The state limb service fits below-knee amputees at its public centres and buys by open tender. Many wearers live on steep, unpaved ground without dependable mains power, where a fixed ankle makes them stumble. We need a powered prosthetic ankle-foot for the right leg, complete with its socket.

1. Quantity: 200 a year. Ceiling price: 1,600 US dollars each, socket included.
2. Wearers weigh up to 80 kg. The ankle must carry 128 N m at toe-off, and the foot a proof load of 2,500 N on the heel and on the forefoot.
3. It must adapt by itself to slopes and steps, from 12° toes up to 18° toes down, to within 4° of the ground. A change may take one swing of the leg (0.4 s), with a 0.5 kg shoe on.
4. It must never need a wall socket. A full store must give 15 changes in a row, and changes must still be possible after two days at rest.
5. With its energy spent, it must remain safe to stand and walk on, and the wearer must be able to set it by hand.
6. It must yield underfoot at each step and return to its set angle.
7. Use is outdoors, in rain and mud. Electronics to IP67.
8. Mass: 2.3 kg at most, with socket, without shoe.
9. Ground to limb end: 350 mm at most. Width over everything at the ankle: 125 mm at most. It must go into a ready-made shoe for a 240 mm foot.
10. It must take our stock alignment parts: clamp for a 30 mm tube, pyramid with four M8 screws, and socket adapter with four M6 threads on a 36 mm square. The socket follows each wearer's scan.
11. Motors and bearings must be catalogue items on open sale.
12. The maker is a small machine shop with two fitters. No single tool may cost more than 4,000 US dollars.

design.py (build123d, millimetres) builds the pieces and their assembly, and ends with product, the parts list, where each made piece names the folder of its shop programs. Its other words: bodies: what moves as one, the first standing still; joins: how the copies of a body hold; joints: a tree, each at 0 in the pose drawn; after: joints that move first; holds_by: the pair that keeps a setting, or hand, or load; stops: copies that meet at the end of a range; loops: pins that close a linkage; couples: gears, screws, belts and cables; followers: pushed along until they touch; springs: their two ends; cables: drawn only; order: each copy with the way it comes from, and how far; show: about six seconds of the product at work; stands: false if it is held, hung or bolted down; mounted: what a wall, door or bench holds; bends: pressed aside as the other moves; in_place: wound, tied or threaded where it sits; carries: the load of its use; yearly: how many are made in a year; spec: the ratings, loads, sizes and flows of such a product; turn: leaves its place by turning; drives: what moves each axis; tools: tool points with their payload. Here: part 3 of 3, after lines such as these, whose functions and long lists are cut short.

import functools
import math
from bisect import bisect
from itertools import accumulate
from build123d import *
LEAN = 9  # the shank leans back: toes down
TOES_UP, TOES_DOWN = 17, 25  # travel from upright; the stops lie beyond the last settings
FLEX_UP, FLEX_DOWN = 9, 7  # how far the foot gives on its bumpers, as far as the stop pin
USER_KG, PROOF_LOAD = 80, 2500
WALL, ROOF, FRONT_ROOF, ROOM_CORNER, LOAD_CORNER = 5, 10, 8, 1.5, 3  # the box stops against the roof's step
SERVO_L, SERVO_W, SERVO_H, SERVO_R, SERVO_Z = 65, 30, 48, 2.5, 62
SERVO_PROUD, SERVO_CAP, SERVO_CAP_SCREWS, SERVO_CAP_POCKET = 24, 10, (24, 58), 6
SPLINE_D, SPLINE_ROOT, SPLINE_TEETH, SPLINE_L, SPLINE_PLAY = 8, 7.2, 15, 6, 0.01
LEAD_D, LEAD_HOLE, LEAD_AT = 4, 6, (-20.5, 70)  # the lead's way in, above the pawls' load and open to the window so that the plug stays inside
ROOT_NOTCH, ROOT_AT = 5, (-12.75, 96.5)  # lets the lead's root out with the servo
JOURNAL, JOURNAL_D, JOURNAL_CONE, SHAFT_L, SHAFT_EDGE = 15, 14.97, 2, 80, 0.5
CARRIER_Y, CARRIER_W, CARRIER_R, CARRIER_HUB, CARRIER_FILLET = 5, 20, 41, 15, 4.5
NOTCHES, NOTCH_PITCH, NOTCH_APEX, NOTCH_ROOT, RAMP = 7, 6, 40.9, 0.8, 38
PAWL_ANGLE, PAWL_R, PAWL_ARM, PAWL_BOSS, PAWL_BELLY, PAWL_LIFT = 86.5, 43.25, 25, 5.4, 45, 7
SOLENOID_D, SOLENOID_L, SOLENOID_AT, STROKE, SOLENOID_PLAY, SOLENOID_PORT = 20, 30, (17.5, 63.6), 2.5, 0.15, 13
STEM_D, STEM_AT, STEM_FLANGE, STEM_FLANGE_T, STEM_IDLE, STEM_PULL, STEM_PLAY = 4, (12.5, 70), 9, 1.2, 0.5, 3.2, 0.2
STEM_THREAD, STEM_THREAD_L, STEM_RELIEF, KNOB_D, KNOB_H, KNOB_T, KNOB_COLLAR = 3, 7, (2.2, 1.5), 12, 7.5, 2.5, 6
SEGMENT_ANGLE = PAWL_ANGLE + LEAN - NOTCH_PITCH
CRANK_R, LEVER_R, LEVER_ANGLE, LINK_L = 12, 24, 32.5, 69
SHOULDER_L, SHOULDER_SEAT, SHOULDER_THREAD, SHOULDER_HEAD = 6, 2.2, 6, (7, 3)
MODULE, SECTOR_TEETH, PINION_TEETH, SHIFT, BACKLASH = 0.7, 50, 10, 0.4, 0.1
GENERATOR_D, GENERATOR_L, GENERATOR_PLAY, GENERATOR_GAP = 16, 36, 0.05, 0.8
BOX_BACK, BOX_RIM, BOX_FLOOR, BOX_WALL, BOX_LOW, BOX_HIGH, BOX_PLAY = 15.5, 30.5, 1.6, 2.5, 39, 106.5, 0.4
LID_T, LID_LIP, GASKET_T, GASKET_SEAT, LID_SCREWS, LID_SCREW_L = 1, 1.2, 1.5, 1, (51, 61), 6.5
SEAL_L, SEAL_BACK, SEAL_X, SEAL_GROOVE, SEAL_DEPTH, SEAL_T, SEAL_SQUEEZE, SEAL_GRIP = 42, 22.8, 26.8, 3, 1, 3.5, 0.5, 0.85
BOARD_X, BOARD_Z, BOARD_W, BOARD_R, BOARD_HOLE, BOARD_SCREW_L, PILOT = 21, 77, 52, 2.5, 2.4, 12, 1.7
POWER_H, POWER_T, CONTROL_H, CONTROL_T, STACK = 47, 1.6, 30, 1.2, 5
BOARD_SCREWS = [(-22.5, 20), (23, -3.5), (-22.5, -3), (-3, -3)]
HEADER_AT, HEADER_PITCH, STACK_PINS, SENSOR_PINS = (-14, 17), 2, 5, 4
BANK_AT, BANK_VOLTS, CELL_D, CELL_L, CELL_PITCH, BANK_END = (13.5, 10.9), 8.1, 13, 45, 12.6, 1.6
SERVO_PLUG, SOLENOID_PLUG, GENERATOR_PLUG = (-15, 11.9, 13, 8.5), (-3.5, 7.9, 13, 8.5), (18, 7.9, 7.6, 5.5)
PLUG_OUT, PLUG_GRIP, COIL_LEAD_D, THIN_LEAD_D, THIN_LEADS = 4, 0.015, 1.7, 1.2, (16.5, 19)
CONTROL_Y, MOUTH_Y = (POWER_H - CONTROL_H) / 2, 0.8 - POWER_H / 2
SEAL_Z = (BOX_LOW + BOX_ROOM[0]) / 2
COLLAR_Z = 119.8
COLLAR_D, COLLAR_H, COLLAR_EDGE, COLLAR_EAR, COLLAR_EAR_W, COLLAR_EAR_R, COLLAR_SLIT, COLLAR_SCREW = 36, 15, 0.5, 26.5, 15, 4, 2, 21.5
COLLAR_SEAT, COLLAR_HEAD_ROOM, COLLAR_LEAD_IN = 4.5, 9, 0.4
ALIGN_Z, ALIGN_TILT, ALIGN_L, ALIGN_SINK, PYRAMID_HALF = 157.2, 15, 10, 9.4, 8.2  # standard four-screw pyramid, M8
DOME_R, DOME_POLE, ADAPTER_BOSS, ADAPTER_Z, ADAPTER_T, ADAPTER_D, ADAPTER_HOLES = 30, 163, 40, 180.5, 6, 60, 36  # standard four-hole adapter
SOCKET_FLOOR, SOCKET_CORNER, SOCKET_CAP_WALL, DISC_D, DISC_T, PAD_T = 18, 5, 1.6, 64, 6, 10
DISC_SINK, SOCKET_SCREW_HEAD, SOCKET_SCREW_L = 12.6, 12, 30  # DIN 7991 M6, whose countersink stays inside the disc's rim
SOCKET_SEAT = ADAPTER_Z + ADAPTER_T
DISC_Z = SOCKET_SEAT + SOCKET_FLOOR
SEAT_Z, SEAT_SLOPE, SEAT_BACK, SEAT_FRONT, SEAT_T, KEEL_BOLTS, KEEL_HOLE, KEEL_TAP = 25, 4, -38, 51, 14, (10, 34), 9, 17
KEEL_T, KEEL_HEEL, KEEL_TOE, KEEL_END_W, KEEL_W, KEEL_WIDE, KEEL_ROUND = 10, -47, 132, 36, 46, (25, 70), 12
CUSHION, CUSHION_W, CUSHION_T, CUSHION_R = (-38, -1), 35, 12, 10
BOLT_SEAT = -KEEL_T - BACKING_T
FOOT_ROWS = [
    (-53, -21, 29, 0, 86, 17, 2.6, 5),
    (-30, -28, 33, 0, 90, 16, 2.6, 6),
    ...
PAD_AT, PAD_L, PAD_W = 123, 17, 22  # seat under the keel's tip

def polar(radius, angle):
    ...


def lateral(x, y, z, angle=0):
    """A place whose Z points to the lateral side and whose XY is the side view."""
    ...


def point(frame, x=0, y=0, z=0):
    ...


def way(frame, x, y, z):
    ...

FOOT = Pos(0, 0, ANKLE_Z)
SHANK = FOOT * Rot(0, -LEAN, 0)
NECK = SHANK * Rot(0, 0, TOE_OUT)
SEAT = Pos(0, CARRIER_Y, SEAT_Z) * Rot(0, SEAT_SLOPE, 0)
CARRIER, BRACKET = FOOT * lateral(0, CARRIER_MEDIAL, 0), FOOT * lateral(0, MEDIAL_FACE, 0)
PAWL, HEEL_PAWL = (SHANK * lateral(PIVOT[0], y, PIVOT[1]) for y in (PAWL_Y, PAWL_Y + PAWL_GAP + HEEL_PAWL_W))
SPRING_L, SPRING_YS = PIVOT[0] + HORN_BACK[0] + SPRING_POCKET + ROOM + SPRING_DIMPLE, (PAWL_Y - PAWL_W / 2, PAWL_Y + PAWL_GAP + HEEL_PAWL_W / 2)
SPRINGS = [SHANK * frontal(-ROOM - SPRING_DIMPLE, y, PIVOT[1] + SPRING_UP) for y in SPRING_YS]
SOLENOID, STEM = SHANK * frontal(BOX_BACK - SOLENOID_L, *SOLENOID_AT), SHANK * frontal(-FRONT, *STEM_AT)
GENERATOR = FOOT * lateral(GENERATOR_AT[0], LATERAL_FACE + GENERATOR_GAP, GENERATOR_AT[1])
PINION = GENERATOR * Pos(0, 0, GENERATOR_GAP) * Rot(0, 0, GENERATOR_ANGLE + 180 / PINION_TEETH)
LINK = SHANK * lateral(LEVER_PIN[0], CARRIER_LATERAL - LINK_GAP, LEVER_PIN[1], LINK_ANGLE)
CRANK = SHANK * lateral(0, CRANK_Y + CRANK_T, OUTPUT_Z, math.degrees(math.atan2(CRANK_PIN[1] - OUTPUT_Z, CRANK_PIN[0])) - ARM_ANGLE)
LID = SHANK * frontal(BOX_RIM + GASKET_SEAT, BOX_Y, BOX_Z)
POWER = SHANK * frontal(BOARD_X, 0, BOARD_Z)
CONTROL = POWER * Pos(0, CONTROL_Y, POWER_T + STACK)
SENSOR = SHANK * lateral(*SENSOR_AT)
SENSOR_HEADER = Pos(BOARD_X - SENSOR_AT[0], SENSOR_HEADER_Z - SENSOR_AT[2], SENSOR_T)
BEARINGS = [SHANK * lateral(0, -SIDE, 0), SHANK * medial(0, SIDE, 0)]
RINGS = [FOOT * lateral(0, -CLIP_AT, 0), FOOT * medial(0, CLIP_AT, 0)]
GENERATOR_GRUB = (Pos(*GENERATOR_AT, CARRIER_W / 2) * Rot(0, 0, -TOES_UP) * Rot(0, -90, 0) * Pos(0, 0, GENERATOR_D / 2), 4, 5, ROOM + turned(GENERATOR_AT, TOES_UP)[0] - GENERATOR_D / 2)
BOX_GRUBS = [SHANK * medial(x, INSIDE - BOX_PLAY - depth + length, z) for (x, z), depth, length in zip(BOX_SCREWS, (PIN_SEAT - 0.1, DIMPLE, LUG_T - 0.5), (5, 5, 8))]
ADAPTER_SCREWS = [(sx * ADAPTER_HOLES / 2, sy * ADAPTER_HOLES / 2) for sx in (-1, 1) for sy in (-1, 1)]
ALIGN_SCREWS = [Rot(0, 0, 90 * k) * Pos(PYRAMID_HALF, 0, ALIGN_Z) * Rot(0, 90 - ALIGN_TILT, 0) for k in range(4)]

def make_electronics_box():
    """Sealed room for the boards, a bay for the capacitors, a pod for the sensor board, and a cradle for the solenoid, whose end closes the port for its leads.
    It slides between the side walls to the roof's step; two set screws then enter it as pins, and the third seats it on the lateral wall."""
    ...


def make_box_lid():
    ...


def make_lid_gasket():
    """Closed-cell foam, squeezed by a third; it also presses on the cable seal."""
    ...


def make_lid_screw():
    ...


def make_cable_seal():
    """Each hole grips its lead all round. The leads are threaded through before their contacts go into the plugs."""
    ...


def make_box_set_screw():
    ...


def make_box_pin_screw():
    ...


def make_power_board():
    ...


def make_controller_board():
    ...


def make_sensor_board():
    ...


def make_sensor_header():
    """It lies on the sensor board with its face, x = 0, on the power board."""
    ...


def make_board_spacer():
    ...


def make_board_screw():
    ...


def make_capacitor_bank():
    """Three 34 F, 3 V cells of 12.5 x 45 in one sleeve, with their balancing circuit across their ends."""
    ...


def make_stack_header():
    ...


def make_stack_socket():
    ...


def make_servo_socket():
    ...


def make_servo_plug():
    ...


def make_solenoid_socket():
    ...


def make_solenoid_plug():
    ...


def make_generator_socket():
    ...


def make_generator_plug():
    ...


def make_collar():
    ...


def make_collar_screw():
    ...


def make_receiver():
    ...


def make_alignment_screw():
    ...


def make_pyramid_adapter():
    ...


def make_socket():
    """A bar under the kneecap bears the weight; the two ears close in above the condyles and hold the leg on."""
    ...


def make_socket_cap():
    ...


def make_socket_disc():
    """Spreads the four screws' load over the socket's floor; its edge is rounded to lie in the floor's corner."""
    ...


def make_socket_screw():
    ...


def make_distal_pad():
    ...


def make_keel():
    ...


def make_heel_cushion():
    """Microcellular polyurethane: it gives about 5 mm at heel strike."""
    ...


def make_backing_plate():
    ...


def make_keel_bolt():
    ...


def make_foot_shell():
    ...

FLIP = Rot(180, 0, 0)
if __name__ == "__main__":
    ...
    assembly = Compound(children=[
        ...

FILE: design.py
        SHANK * make_electronics_box(),  # Electronics box-1
        SHANK * Pos(0, 0, SEAL_Z - SEAL_T / 2) * make_cable_seal(),  # Cable seal-1
        LID * Pos(0, 0, -(GASKET_SEAT + GASKET_T) / 2) * make_lid_gasket(),  # Lid gasket-1
        LID * make_box_lid(),  # Box lid-1
        *[LID * place * Pos(0, 0, LID_T) * make_lid_screw() for place in GridLocations(*LID_SCREWS, 2, 2)],  # Lid screw
        *[place * make_box_set_screw() for place in BOX_GRUBS[:2]],  # Box set screw, thread lock
        BOX_GRUBS[2] * make_box_pin_screw(),  # Box pin screw, thread lock-1
        POWER * make_power_board(),  # Power board-1
        CONTROL * make_controller_board(),  # Controller board-1
        SENSOR * make_sensor_board(),  # Sensor board-1
        SENSOR * SENSOR_HEADER * make_sensor_header(),  # Sensor header-1
        *[POWER * Pos(x, y, POWER_T) * make_board_spacer() for x, y in BOARD_SCREWS],  # Board spacer
        *[POWER * Pos(x, y, POWER_T + STACK + CONTROL_T) * make_board_screw() for x, y in BOARD_SCREWS],  # Board screw
        POWER * Pos(*BANK_AT) * make_capacitor_bank(),  # Capacitor bank-1
        POWER * Pos(*HEADER_AT, POWER_T) * make_stack_header(),  # Stack header-1
        POWER * Pos(*HEADER_AT, POWER_T + STACK) * make_stack_socket(),  # Stack socket-1
        POWER * Pos(SERVO_PLUG[0], MOUTH_Y, POWER_T) * make_servo_socket(),  # Servo socket-1
        POWER * Pos(SERVO_PLUG[0], MOUTH_Y, POWER_T) * make_servo_plug(),  # Servo plug-1
        POWER * Pos(SOLENOID_PLUG[0], MOUTH_Y, POWER_T) * make_solenoid_socket(),  # Solenoid socket-1
        POWER * Pos(SOLENOID_PLUG[0], MOUTH_Y, POWER_T) * make_solenoid_plug(),  # Solenoid plug-1
        POWER * Pos(GENERATOR_PLUG[0], MOUTH_Y, POWER_T) * make_generator_socket(),  # Generator socket-1
        POWER * Pos(GENERATOR_PLUG[0], MOUTH_Y, POWER_T) * make_generator_plug(),  # Generator plug-1
        NECK * make_receiver(),  # Receiver-1
        NECK * Pos(0, 0, COLLAR_Z) * make_collar(),  # Collar-1
        NECK * lateral(-COLLAR_SCREW, -COLLAR_SEAT, COLLAR_Z + COLLAR_H / 2) * make_collar_screw(),  # Collar screw, thread lock-1
        *[NECK * place * Pos(0, 0, ALIGN_L) * make_alignment_screw() for place in ALIGN_SCREWS],  # Alignment screw, thread lock
        NECK * make_pyramid_adapter(),  # Pyramid adapter-1
        NECK * make_socket(),  # Socket-1
        NECK * make_socket_cap(),  # Socket cap-1
        NECK * Pos(0, 0, DISC_Z) * make_socket_disc(),  # Socket disc-1
        *[NECK * Pos(x, y, DISC_Z + DISC_T) * make_socket_screw() for x, y in ADAPTER_SCREWS],  # Socket screw, thread lock
        NECK * Pos(0, 0, DISC_Z + DISC_T) * make_distal_pad(),  # Distal pad-1
        SEAT * make_keel(),  # Keel-1
        SEAT * Pos(sum(CUSHION) / 2, 0, -KEEL_T - CUSHION_T) * make_heel_cushion(),  # Heel cushion-1
        SEAT * Pos(sum(KEEL_BOLTS) / 2, 0, BOLT_SEAT) * make_backing_plate(),  # Backing plate-1
        *[SEAT * Pos(u, 0, BOLT_SEAT) * FLIP * make_keel_bolt() for u in KEEL_BOLTS],  # Keel bolt, thread lock
        make_foot_shell(),  # Foot shell-1
    ])


def made(folder, material, finish, **more):
    return {"folder": folder, "material": material, "finish": finish, **more}


def bought(name, material, finish, grams, **more):
    return {"bought": name, "material": material, "finish": finish, "grams": grams, **more}


def thread(male, d, pitch, start, end, frame=Pos()):
    return {"male": male, "d": d, "pitch": pitch, "from": point(frame, z=start), "to": point(frame, z=end)}


def copies(name, *numbers):
    return [f"{name}-{n}" for n in numbers or (1,)]


def put(names, frame=None, *moves):
    """A step of the order; the moves lead from the piece's place outward."""
    step = {"put": names if isinstance(names, list) else [names]}
    if len(moves) == 1:
        return step | {"from": way(frame, *Vector(moves[0]).normalized()), "travel": round(Vector(moves[0]).length, 3)}
    return step | ({"path": [way(frame, *move) for move in moves]} if moves else {})


def lead(d, finish, *runs):
    """A cable through runs of (body, frame, points)."""
    spots = [(body, Vector(point(frame, *p))) for body, frame, points in runs for p in points]
    heading = lambda k: (spots[k][1] - spots[max(k - 1, 0)][1]).normalized() if k else Vector()
    return {"d": d, "finish": finish, "through": [[body, list(spot), [round(v, 3) for v in (heading(k) + (heading(k + 1) if k + 1 < len(spots) else Vector())).normalized()]] for k, (body, spot) in enumerate(spots)]}


def into_box(y, contact):
    """The last points of a lead: through the seal to its plug."""
    return [(SEAL_X, y, SEAL_Z - SEAL_T), (SEAL_X, y, SEAL_Z + SEAL_T / 2), (SEAL_X - 1, contact, BOARD_Z + MOUTH_Y - PLUG_OUT)]


SERVO_NAME = "digital servo DS5160, 5.7 N m, 6 to 8.4 V, 10.4 A, with potentiometer and lead"
BUSH_NAME = "flanged composite bush 15 x 17 x {}, bronze-backed"
GENERATOR_NAME = "planetary DC gear motor 16 mm, sealed, ball bearings, 24 V, 100 rpm, 100 ohm, 16 ms mechanical time constant, 0.6 N m peak, with suppression capacitor and leads, as generator"
SOLENOID_NAME = "tubular push solenoid 20 x 30, potted, 1.8 ohm, 30 W at 10 % duty, 14 N at 2 mm, 2.5 mm stroke, headed captive plunger, leads at its closed end"
ANKLE, RIGHT = point(FOOT), [0, -1, 0]
PAWLS = [("pawl", "Pawl-1"), ("heel pawl", "Heel pawl-1")]
CORES = [(-1, "red rubber"), (1, "black rubber")]

product = {
    "name": "Powered prosthetic ankle-foot",
    "yearly": 200,
    "pieces": {
        "Housing": made("housing", "aluminium A356", "#969290 paint"),  # in the T6 temper
        "Cover tape": made("cover_tape", "foam", "black rubber"),  # acrylic foam, adhesive on both faces
        "Front cover": made("front_cover", "PC", "#0c0c0d plastic"),
        "Name plate": made("name_plate", "acrylic", "#b4b6c0 plastic"),
        "Badge": made("badge", "acrylic", "#b4b6c0 plastic"),
        "Servo case": bought(SERVO_NAME, "aluminium", "#b4104a paint", 132),
        "Servo cap": bought(SERVO_NAME, "PA6-GF30", "#2a2829 plastic", 17),
        "Servo case screw": bought(SERVO_NAME, "stainless steel", "stainless steel", 1),
        "Servo output": bought(SERVO_NAME, "steel", "steel", 5),
        "Nut plate": made("nut_plate", "stainless steel 304", "stainless steel"),
        "Servo screw, thread lock": {"bought": "ISO4762 M3x14", "finish": "stainless steel"},
        "Lead grommet": bought("split rubber grommet for a 6 mm hole, 6 x 4, 1.5 mm panel", "rubber EPDM", "black rubber", 0.23),
        "Lead tie": bought("cable tie 2.5 x 100, black nylon, 80 N, drawn round a 4 mm lead", "PA6", "black plastic", 0.3),
        "Cheek bush": bought(BUSH_NAME.format(9), "bronze", "bronze", 4.8),
        "Retaining ring": bought("stainless retaining ring 15 x 1, DIN 471", "stainless steel", "stainless steel", 0.7),
        "Ankle shaft": made("ankle_shaft", "stainless steel 420", "stainless steel"),
        "Carrier": made("carrier", "aluminium 7075-T6", "black anodised"),
        "Shaft set screw, thread lock": {"bought": "ISO4026 M6x8", "finish": "stainless steel"},
        "Lock segment": made("lock_segment", "stainless steel 420", "stainless steel"),
        "Heel segment": made("heel_segment", "stainless steel 420", "stainless steel"),
        "Segment pin": bought("hardened stainless dowel pin 6 x 24, ISO 8734", "stainless steel 420", "stainless steel", 5.2),
        "Segment screw, thread lock": {"bought": "ISO7380 M4x16", "finish": "stainless steel"},
        "Pawl": made("pawl", "stainless steel 420", "stainless steel"),
        "Pawl magnet": {"bought": "MAGNET 3x2"},
        "Heel pawl": made("heel_pawl", "stainless steel 420", "stainless steel"),
        "Pawl pin": bought("hardened stainless dowel pin 8 x 40 with internal thread and air flat, ISO 8735", "stainless steel 420", "stainless steel", 14.2),
        "Pawl spring": made("pawl_spring", "stainless steel 304", "stainless steel"),
        "Release stem": made("release_stem", "stainless steel 303", "stainless steel", threads=[thread(True, STEM_THREAD, 0.5, -STEM_RELIEF[1], -STEM_THREAD_L)]),
        "Release knob, thread lock": bought("knurled thumb nut M3, high form, DIN 466", "stainless steel", "stainless steel", 2.9, threads=[thread(False, STEM_THREAD, 0.5, 0, -KNOB_H)]),
        "Solenoid": bought(SOLENOID_NAME, "steel", "nickel", 50),
        "Solenoid plunger": bought(SOLENOID_NAME, "steel", "nickel", 9),
        "Foot bracket": made("foot_bracket", "aluminium 7075-T6", "black anodised"),
        "Medial bush": bought(BUSH_NAME.format(9), "bronze", "bronze", 4.8),
        "Lateral bush": bought(BUSH_NAME.format(12), "bronze", "bronze", 6),
        "Thrust washer": bought("plastic thrust washer 15 x 24 x 1.5", "acetal (POM)", "black plastic", 0.6),
        "Shaft spacer": made("shaft_spacer", "acetal (POM)", "black plastic"),
        "Stop pin": bought("hardened stainless dowel pin 8 x 36, ISO 8734", "stainless steel 420", "stainless steel", 13.8),
        "Toe bumper": made("toe_bumper", "TPU", "black rubber"),
        "Heel bumper": made("heel_bumper", "TPU", "black rubber"),
        "Crank": made("crank", "stainless steel 303", "stainless steel"),
        "Crank screw, thread lock": {"bought": "ISO4762 M3x10", "finish": "stainless steel"},
        "Crank pin": {"bought": "ISO2338 4x8", "finish": "stainless steel"},
        "Angle magnet": bought("encoder magnet 10 x 3, NdFeB N35, diametrally magnetised, nickel-plated", "steel", "nickel", 1.8),
        "Link": made("link", "phosphor bronze", "bronze"),
        "Link screw, thread lock": bought("stainless shoulder screw 4 x 6, M3", "stainless steel", "stainless steel", 1.7, threads=[thread(True, 3, 0.5, 0, -SHOULDER_THREAD)]),
        "Sector gear": made("sector_gear", "stainless steel 420", "stainless steel"),
        "Sector screw, thread lock": {"bought": "ISO7380 M3x10", "finish": "stainless steel"},
        "Pinion": made("pinion", "stainless steel 420", "stainless steel"),
        "Generator": bought(GENERATOR_NAME, "steel", "zinc steel", 30),
        "Generator shaft": bought(GENERATOR_NAME, "stainless steel", "stainless steel", 0.6),
        "Generator set screw, thread lock": {"bought": "ISO4026 M4x5", "finish": "stainless steel"},
        "Electronics box": made("electronics_box", "PA12", "dark grey paint"),
        "Cable seal": made("cable_seal", "rubber EPDM", "black rubber"),
        "Lid gasket": made("lid_gasket", "foam", "black rubber"),
        "Box lid": made("box_lid", "stainless steel 304", "stainless steel"),
        "Lid screw": {"bought": "TAPPING 2.2x6.5", "finish": "stainless steel"},
        "Box set screw, thread lock": {"bought": "ISO4026 M3x5", "finish": "blackened steel"},
        "Box pin screw, thread lock": {"bought": "ISO4026 M3x8", "finish": "blackened steel"},
        "Power board": made("power_board", "FR4", "green plastic"),
        "Controller board": made("controller_board", "FR4", "green plastic"),
        "Sensor board": made("sensor_board", "FR4", "green plastic"),
        "Sensor header": bought("right-angle pin header 1 x 4, 2 mm pitch", "PA6", "black plastic", 0.2),
        "Board spacer": bought("round spacer M2 x 5, nylon", "PA6", "white plastic", 0.1),
        "Board screw": {"bought": "TAPPING 2.2x12"},
        "Capacitor bank": bought("supercapacitor module 11.3 F 9 V, 0.06 ohm, of three 34 F cells, balanced", "aluminium", "#1c3f8f plastic", 26),
        "Stack header": bought("pin header 2 x 5, 2 mm pitch", "PA6", "black plastic", 0.3),
        "Stack socket": bought("pin socket 2 x 5, 2 mm pitch", "PA6", "black plastic", 0.3),
        "Servo socket": bought("JST VH side-entry header, 3 poles, 10 A", "PA6", "white plastic", 1.2),
        "Servo plug": bought("JST VH plug, 3 poles, 10 A", "PA6", "white plastic", 1.2),
        "Solenoid socket": bought("JST VH side-entry header, 2 poles, 10 A", "PA6", "white plastic", 0.8),
        "Solenoid plug": bought("JST VH plug, 2 poles, 10 A", "PA6", "white plastic", 0.8),
        "Generator socket": bought("JST PH side-entry header, 2 poles", "PA6", "white plastic", 0.3),
        "Generator plug": bought("JST PH plug, 2 poles", "PA6", "white plastic", 0.2),
        "Receiver": bought("prosthetic tube clamp adapter, 30 mm, four-screw pyramid receiver", "stainless steel", "chrome", 105, threads=[thread(False, 8, 1.25, 4, ALIGN_L + 1, place) for place in ALIGN_SCREWS]),
        "Collar": made("collar", "aluminium 7075-T6", "black anodised"),
        "Collar screw, thread lock": {"bought": "ISO4762 M5x12", "finish": "blackened steel"},
        "Alignment screw, thread lock": {"bought": "ISO4026 M8x10", "finish": "zinc steel"},
        "Pyramid adapter": bought("prosthetic four-hole socket adapter with pyramid", "titanium", "titanium", 95, threads=[thread(False, 6, 1, SOCKET_SEAT, ADAPTER_Z, Pos(x, y)) for x, y in ADAPTER_SCREWS]),
        "Socket": made("socket", "PA12", "#f2bd9e plastic"),
        "Socket cap": made("socket_cap", "PA12", "#f2bd9e plastic"),
        "Socket disc": made("socket_disc", "aluminium 6061-T6", "aluminium"),
        "Socket screw, thread lock": bought("countersunk socket screw DIN 7991 M6x30, A2-70", "stainless steel", "stainless steel", 6.3, threads=[thread(True, 6, 1, -DISC_T, -SOCKET_SCREW_L)]),
        "Distal pad": made("distal_pad", "foam", "#e8d3c0 rubber"),
        "Keel": made("keel", "aluminium 7075-T6", "black anodised"),
        "Heel cushion": made("heel_cushion", "foam", "black rubber"),
        "Backing plate": made("backing_plate", "stainless steel 304", "stainless steel"),
        "Keel bolt, thread lock": {"bought": "ISO7380 M8x25", "finish": "stainless steel"},
        "Foot shell": made("foot_shell", "rubber", "#c78f5f plastic"),
    },
    "bodies": {
        "shank": ["Housing-1"],
        "carrier": ["Carrier-1", "Ankle shaft-1", "Shaft set screw, thread lock-1", "Lock segment-1", "Heel segment-1", "Segment screw, thread lock-1", "Link screw, thread lock-1", "Generator-1", "Generator set screw, thread lock-1",
                    *[copy for name in ("Segment pin", "Retaining ring", "Badge") for copy in copies(name, 1, 2)]],
        "foot": ["Foot bracket-1", "Medial bush-1", "Lateral bush-1", "Stop pin-1", "Toe bumper-1", "Heel bumper-1", "Sector gear-1", "Sector screw, thread lock-1", "Shaft spacer-1", "Thrust washer-1",
                 "Keel-1", "Heel cushion-1", "Backing plate-1", *copies("Keel bolt, thread lock", 1, 2), "Foot shell-1"],
        "crank": ["Servo output-1", "Crank-1", "Crank screw, thread lock-1", "Crank pin-1", "Angle magnet-1"],
        "link": ["Link-1"],
        "pawl": ["Pawl-1", "Pawl magnet-1"],
        "heel pawl": ["Heel pawl-1"],
        "stem": ["Release stem-1", "Release knob, thread lock-1"],
        "plunger": ["Solenoid plunger-1"],
        "pinion": ["Pinion-1", "Generator shaft-1"],
    },
    "joins": [
        ["Cover tape-1", "Housing-1", "glue"], ["Front cover-1", "Cover tape-1", "glue"], ["Name plate-1", "Housing-1", "glue"], ["Badge-1", "Ankle shaft-1", "glue"], ["Badge-2", "Ankle shaft-1", "glue"],
        *[[name, "Ankle shaft-1", "snap"] for name in copies("Retaining ring", 1, 2)],
        ["Lead grommet-1", "Housing-1", "snap"], ["Solenoid-1", "Electronics box-1", "glue"], *[[name, "Housing-1", "press"] for name in copies("Cheek bush", 1, 2)],
        ["Pawl pin-1", "Housing-1", "press"], ["Pawl magnet-1", "Pawl-1", "glue"], ["Segment pin-1", "Carrier-1", "press"], ["Segment pin-2", "Carrier-1", "press"],
        *[[name, "Foot bracket-1", "press"] for name in ("Medial bush-1", "Lateral bush-1", "Stop pin-1")], ["Toe bumper-1", "Foot bracket-1", "glue"], ["Heel bumper-1", "Foot bracket-1", "glue"],
        ["Crank-1", "Servo output-1", "clamp"], ["Crank pin-1", "Crank-1", "press"], ["Angle magnet-1", "Crank-1", "glue"], ["Pinion-1", "Generator shaft-1", "glue"],
        *[[name, "Power board-1", "solder"] for name in ("Capacitor bank-1", "Stack header-1", "Sensor header-1", "Servo socket-1", "Solenoid socket-1", "Generator socket-1")],
        ["Stack socket-1", "Controller board-1", "solder"], ["Sensor header-1", "Sensor board-1", "solder"],
        # The plugs hold by the latches and sprung contacts that they are sold with
        *[[f"{name} plug-1", f"{name} socket-1", "press"] for name in ("Servo", "Solenoid", "Generator")],
        # The distal pad is self-adhesive and peels off the socket's screws
        ["Collar-1", "Receiver-1", "clamp"], ["Receiver-1", "Housing-1", "clamp"], ["Socket cap-1", "Socket-1", "glue"], ["Distal pad-1", "Socket disc-1", "glue"],
        ["Heel cushion-1", "Keel-1", "glue"], ["Foot shell-1", "Keel-1", "snap"],
    ],
    "joints": [
        {"name": "ankle", "type": "hinge", "on": "shank", "moves": "carrier", "at": ANKLE, "axis": RIGHT, "range": [LEAN - TOES_DOWN, LEAN + TOES_UP], "after": {"release": STROKE}, "holds_by": ["Pawl-1", "Lock segment-1"]},
        {"name": "flex", "type": "hinge", "on": "carrier", "moves": "foot", "at": ANKLE, "axis": RIGHT, "range": [-FLEX_DOWN, FLEX_UP], "holds_by": ["Toe bumper-1", "Carrier-1"]},
        {"name": "servo", "type": "hinge", "on": "shank", "moves": "crank", "at": point(CRANK), "axis": RIGHT},
        {"name": "link", "type": "hinge", "on": "carrier", "moves": "link", "at": point(LINK), "axis": RIGHT},
        {"name": "release", "type": "slide", "on": "shank", "moves": "plunger", "at": point(SOLENOID), "axis": way(SOLENOID, 0, 0, -1), "range": [0, STROKE]},
        {"name": "hand release", "type": "slide", "on": "shank", "moves": "stem", "at": point(STEM), "axis": way(STEM, 0, 0, -1), "range": [0, STEM_PULL], "holds_by": "hand"},
        *[{"name": name, "type": "hinge", "on": "shank", "moves": name, "at": point(place), "axis": RIGHT, "range": [0, PAWL_LIFT]} for name, place in (("pawl", PAWL), ("heel pawl", HEEL_PAWL))],
        {"name": "generator", "type": "hinge", "on": "carrier", "moves": "pinion", "at": point(PINION), "axis": RIGHT},
    ],
    "stops": [
        *[{"joint": "ankle", "at": end, "between": ["Carrier-1", "Housing-1"]} for end in (LEAN - TOES_DOWN, LEAN + TOES_UP)],
        *[{"joint": "flex", "at": end, "between": ["Stop pin-1", "Carrier-1"]} for end in (-FLEX_DOWN, FLEX_UP)],
        *[{"joint": "release", "at": end, "between": ["Solenoid plunger-1", "Solenoid-1"]} for end in (0, STROKE)],
        {"joint": "hand release", "at": 0, "between": ["Release knob, thread lock-1", "Housing-1"]},
        {"joint": "pawl", "at": 0, "between": ["Pawl-1", "Lock segment-1"]},
        {"joint": "heel pawl", "at": 0, "between": ["Heel pawl-1", "Heel segment-1"]},
        *[{"joint": joint, "at": PAWL_LIFT, "between": [copy, "Housing-1"]} for joint, copy in PAWLS],
    ],
    "loops": [{"between": ["link", "crank"], "at": point(LINK, LINK_L), "axis": RIGHT}],
    "couples": [{"follows": "generator", "drive": "flex", "ratio": -SECTOR_TEETH / PINION_TEETH, "between": ["Pinion-1", "Sector gear-1"]}],
    "followers": [{"joint": joint, "between": [copy, "Solenoid plunger-1", "Release stem-1"], "toward": -1} for joint, copy in PAWLS],
    "springs": [{"copy": f"Pawl spring-{k + 1}", "from": ["shank", point(place)], "to": [PAWLS[k][0], point(place, z=SPRING_L)]} for k, place in enumerate(SPRINGS)],
    "bends": [["Toe bumper-1", "Carrier-1"], ["Heel bumper-1", "Carrier-1"]],
    # The pawls are the brake: their springs keep them in, with or without current. The wearer's moment goes from the keel through a bumper, the carrier and a pawl into the housing, and never through the servo.
    # The foot gives on its bumpers at every step and springs back to the set angle for the swing. Only when the ground changes, and the inertial sensor and the generator's voltage both show the swing, does the solenoid lift the pawls.
    # The servo stops 1.5 degrees short of the new setting, the pawls drop, and it runs toes up onto the strut, where the hook falls in. The Hall sensors then prove the angle and the strut's depth.
    "drives": [
        {"joint": "ankle", "by": ["Servo case-1", "Servo output-1"], "rated": 3.8, "peak": 11.4, "speed": 200, "brake": True},
        {"joint": "release", "by": ["Solenoid-1", "Solenoid plunger-1"], "rated": 14, "peak": 16, "speed": 100},
    ],
    "tools": [{"on": "Foot shell-1", "at": [FOOT_ROWS[5][0], CARRIER_Y, FOOT_ROWS[5][3]], "payload_kg": 0.5}],  # the shoe

    # Rails. Generator: 0.2 V for each degree a second of flex, either way, by its two cores to the power board's 100 V bridge. The controller reads this voltage, and under 10 V steps it up; both ways are held to 50 mA, or 0.16 N m.
    # Bank: 6.5 to 8.1 V, 132 J; 10 A at stall through the 15 A fuse and the servo's switch, by the servo's lead with its pulse line; driver and potentiometer are in the servo.
    # Solenoid: 4.4 A for 30 ms before the servo starts, then chopped to 1.1 A, by its two cores. It hangs behind the servo's switch as well as its own, so that no single output opens the lock.
    # Logic: 3.3 V from the regulator, by the stack header to controller and inertial sensor, and by the sensor header to the Hall sensors of crank and pawl. 1.3 mA in walking; 50 uA asleep with the cells' leakage.
    # A stride yields about 0.06 J, a slow one 0.04 J, and the logic takes 0.01 J. A new setting takes up to 5 J: a full bank gives 22 above 6.8 V, and 100 to 170 strides earn one. At rest the bank stays over 6.8 V for three days.
    # There is no battery, port or stop button. At 6.8 V the controller spends the 22 J that are left on the way back to level, and begins no other setting; the watchdog opens both switches.
    # With a flat bank the foot walks on as a sprung, passive one, and the knob on the rear wall frees it to be set by hand.
    "cables": [
        lead(LEAD_D, "black rubber", ("shank", SHANK, [
            (ROOT_AT[0], -43, SERVO_Z + SERVO_L / 2), (-8, -43, 98.5), (3, -43, 99.5), (14, -42, 97), (21, -41, 82), (23, -40, 64), (21, -40, 45), (19, -41, 33), (14, -42, 27), (4, -44, 26.5), (-9, -45, 26.5), (-17, -45, 29.5),
            (-20.5, -45, 42), (-20.5, -45, 58), (-20.5, -42, 67), *[(LEAD_AT[0], y, LEAD_AT[1]) for y in (-34, -29.5, -25.5)], (-19, -19.5, 66.5), (-17.5, -19.5, 56), (-17.5, -20.5, 44), (-17.5, -21, 34), (-19, -22, 25),
            (-16.5, -22.5, 18), (-9, -23, 16), (0, -23, 16), (12, -23, 16), (21, -21.5, 21), (26, -17, 30), *into_box(SERVO_PLUG[0], SERVO_PLUG[0])])),
        *[lead(COIL_LEAD_D, colour, ("shank", SHANK, [
            (BOX_BACK, SOLENOID_AT[0] + k, SOLENOID_AT[1]), (18.5, SOLENOID_AT[0] + k, 61.5), (19.5, 16.5 + k, 56), (20 + k / 2, 13 + k, 50), (23 + k, 6, 47), (25.5 + k, 1.5 + k, 46.5), (SEAL_X, SOLENOID_PLUG[0] + 2 * k, BOARD_Z + MOUTH_Y - PLUG_OUT)]))
          for k, colour in CORES],
        *[lead(THIN_LEAD_D, colour, ("carrier", GENERATOR, [(k, 4, -GENERATOR_L), (k, 8, -GENERATOR_L - 2)]),
               ("shank", SHANK, [(-9 + k, 24.5, 31 - k), (-4, 26 + k, 28), (2, 26.5 + k, 24), (13, 24.5 + k, 22), (23, 24 + k, 27), (SEAL_X, 22.5 + k, 34.5), *into_box(y, GENERATOR_PLUG[0] + k)]))
          for y, (k, colour) in zip(THIN_LEADS, CORES)],
    ],
    "order": [
        put("Housing-1"),
        *[put(f"Cheek bush-{k + 1}", place, (0, 0, 12)) for k, place in enumerate(BEARINGS)],
        {"group": "servo", "steps": [put(["Servo case-1", "Servo cap-1", "Servo output-1", *copies("Servo case screw", 1, 2, 3, 4)])]},
        put("@servo", SHANK, (0, SERVO_PROUD + WALL + 1, 0), (60, 0, 0)),
        put(copies("Nut plate", 1, 2), SHANK, (0, 20, 0), (60, 0, 0)),
        put(copies("Servo screw, thread lock", 1, 2, 3, 4), SHANK, (0, -45, 0)),
        put("Lead grommet-1", SHANK, (0, -10, 0)),
        put("Lead tie-1") | {"in_place": "tied"},
        {"group": "pawl", "steps": [put("Pawl-1"), put("Pawl magnet-1", SHANK, (0, 0, 10)), put("Pawl spring-1", SHANK, (-10, 0, 0))]},
        put("@pawl", SHANK, (70, 0, 0)),
        {"group": "heel pawl", "steps": [put("Heel pawl-1"), put("Pawl spring-2", SHANK, (-10, 0, 0))]},
        put("@heel pawl", SHANK, (70, 0, 0)),
        put("Pawl pin-1", SHANK, (0, 50, 0)),
        put("Release stem-1", SHANK, (80, 0, 0)),
        put("Release knob, thread lock-1", SHANK, (-15, 0, 0)),
        {"group": "generator", "steps": [put(["Generator-1", "Generator shaft-1"]), put("Pinion-1", GENERATOR, (0, 0, 10))]},
        {"group": "carrier", "steps": [
            put("Carrier-1"), put("Lock segment-1", CARRIER, (*polar(20, SEGMENT_ANGLE), 0)), put(copies("Segment pin", 1, 2), CARRIER, (0, 0, -25)),
            put("Heel segment-1", CARRIER, (0, 0, -10)), put("Segment screw, thread lock-1", CARRIER, (0, 0, -20)),
            put("@generator", CARRIER, (0, 0, 35)), put("Generator set screw, thread lock-1", CARRIER * GENERATOR_GRUB[0], (0, 0, 12))]},
        {"group": "ankle", "steps": [
            put("Foot bracket-1"), put("Medial bush-1", FOOT, (0, -10, 0), (0, 0, 30)), put("Lateral bush-1", FOOT, (0, 12, 0), (0, 0, 30)),
            put(["Toe bumper-1", "Heel bumper-1"], FOOT, (0, 0, 70)), put("@carrier", FOOT, (0, 0, 80)), put("Stop pin-1", FOOT, (0, 40, 0)),
            put("Sector gear-1", FOOT, (0, -10, 0)), put("Sector screw, thread lock-1", FOOT, (0, -15, 0)), put("Link-1", FOOT, (0, -10, 0)), put("Link screw, thread lock-1", FOOT, (0, -15, 0)),
            put("Shaft spacer-1", FOOT, (0, -10, 0)), put("Thrust washer-1", FOOT, (0, 10, 0))]},
        put("@ankle", SHANK, (polar(-3, PAWL_ANGLE)[0], 0, polar(-3, PAWL_ANGLE)[1]), (0, 0, -120)),
        put("Ankle shaft-1", FOOT, (0, SHAFT_L, 0)),
        *[put(f"Retaining ring-{k + 1}", place, (0, 0, 12)) for k, place in enumerate(RINGS)],
        put("Shaft set screw, thread lock-1", FOOT, (40, 0, 0)),
        {"group": "crank", "steps": [put("Crank-1"), put("Crank pin-1", CRANK, (0, 0, -10))]},
        put("@crank", SHANK, (0, SPLINE_L + 1, 0), (60, 0, 0)),
        put("Crank screw, thread lock-1", CRANK, (45, 0, 0)),
        put("Angle magnet-1", SHANK, (0, 6, 0), (60, 0, 0)),
        {"group": "sensor", "steps": [put("Sensor board-1"), put("Sensor header-1", SENSOR, (0, 0, 10))]},
        {"group": "power", "steps": [put("Power board-1"), put("Capacitor bank-1", POWER, (0, 0, -10)), put("@sensor", POWER, (0, 0, -10)),
                                     put(["Stack header-1", "Servo socket-1", "Solenoid socket-1", "Generator socket-1"], POWER, (0, 0, 10))]},
        {"group": "controller", "steps": [put("Controller board-1"), put("Stack socket-1", POWER, (0, 0, -10))]},
        {"group": "box", "steps": [
            put("Electronics box-1"), put(["Solenoid-1", "Solenoid plunger-1"], SHANK, (-50, 0, 0)),
            put("@power", SHANK, (60, 0, 0)), put(copies("Board spacer", 1, 2, 3, 4), SHANK, (15, 0, 0)), put("@controller", SHANK, (15, 0, 0)), put(copies("Board screw", 1, 2, 3, 4), SHANK, (20, 0, 0))]},
        put("@box", SHANK, (65, 0, 0)),
        put(["Box pin screw, thread lock-1", *copies("Box set screw, thread lock", 1, 2)], SHANK, (0, 10, 0)),
        put(["Servo plug-1", "Solenoid plug-1", "Generator plug-1"], SHANK, (0, 0, -10.5), (15, 0, 0)),
        put("Cable seal-1", SHANK, (20, 0, 0)),
        put("Lid gasket-1", SHANK, (10, 0, 0)),
        put("Box lid-1", SHANK, (10, 0, 0)),
        put(copies("Lid screw", 1, 2, 3, 4), SHANK, (15, 0, 0)),
        {"group": "keel", "steps": [put("Keel-1"), put("Heel cushion-1", SEAT, (0, 0, -10))]},
        put("@keel", SEAT, (0, 0, -20)),
        put("Backing plate-1", SEAT, (0, 0, -20)),
        put(copies("Keel bolt, thread lock", 1, 2), SEAT, (0, 0, -35)),
        put("Cover tape-1", SHANK, (10, 0, 0)),
        put("Front cover-1", SHANK, (10, 0, 0)),
        put(["Name plate-1", "Badge-2"], SHANK, (0, 10, 0)),
        put("Badge-1", SHANK, (0, -10, 0)),
        {"group": "clamp", "steps": [put("Receiver-1"), put("Collar-1", NECK, (0, 0, -20))]},
        put("@clamp", NECK, (0, 0, 35)),
        put("Collar screw, thread lock-1", NECK, (0, -20, 0)),
        {"group": "socket", "steps": [
            put("Socket-1"), put("Pyramid adapter-1", NECK, (0, 0, -15)), put("Socket disc-1", NECK, (0, 0, 160)), put(copies("Socket screw, thread lock", 1, 2, 3, 4), NECK, (0, 0, 170)),
            put("Distal pad-1", NECK, (0, 0, 160)), put("Socket cap-1", NECK, (0, 0, -35))]},
        put("@socket", NECK, (0, 0, 20)),
        *[put(f"Alignment screw, thread lock-{k + 1}", NECK * place, (0, 0, 14)) for k, place in enumerate(ALIGN_SCREWS)],
        put("Foot shell-1", Rot(0, -20, 0), (60, 0, -20), (100, 0, -100)) | {"turn": {"at": point(SEAT, KEEL_TOE), "axis": RIGHT, "angle": 20}},
    ],
    "show": [
        {"move": {"flex": 2 - FLEX_DOWN}, "seconds": 0.4}, {"move": {"flex": FLEX_UP - 1}, "seconds": 0.9}, {"move": {"flex": 0}, "seconds": 0.3},
        {"move": {"release": STROKE}, "seconds": 0.1}, {"move": {"ankle": 4 * NOTCH_PITCH}, "seconds": 0.5}, {"move": {"release": 0}, "seconds": 0.1},
        {"move": {"flex": FLEX_UP - 1}, "seconds": 0.6}, {"move": {"flex": 0}, "seconds": 0.3},
        {"move": {"release": STROKE}, "seconds": 0.1}, {"move": {"ankle": -2 * NOTCH_PITCH}, "seconds": 0.7}, {"move": {"release": 0}, "seconds": 0.1},
        {"move": {"flex": 2 - FLEX_DOWN}, "seconds": 0.4}, {"move": {"flex": 0}, "seconds": 0.3},
        {"move": {"release": STROKE}, "seconds": 0.1}, {"move": {"ankle": 0}, "seconds": 0.3}, {"move": {"release": 0}, "seconds": 0.1},
    ],
    "carries": [{"on": ["Keel-1"], "newtons": 10 * USER_KG, "way": [0, 0, 1]}],
    "stands": False,
    "mounted": ["Socket-1"],
    "spec": {"grams": 2300, "volts": BANK_VOLTS, "ip": 67, "use": "outdoor, wet", "loads": [
        {"joint": "ankle", "newton_metres": 1.6 * USER_KG}, {"on": "Foot bracket-1", "newtons": PROOF_LOAD, "way": way(SHANK, 0, 0, 1), "at": ANKLE},
        *[{"on": "Keel-1", "newtons": PROOF_LOAD, "way": [0, 0, 1], "at": point(SEAT, along, 0, -KEEL_T)} for along in (sum(CUSHION) / 2, PAD_AT)]]},
}
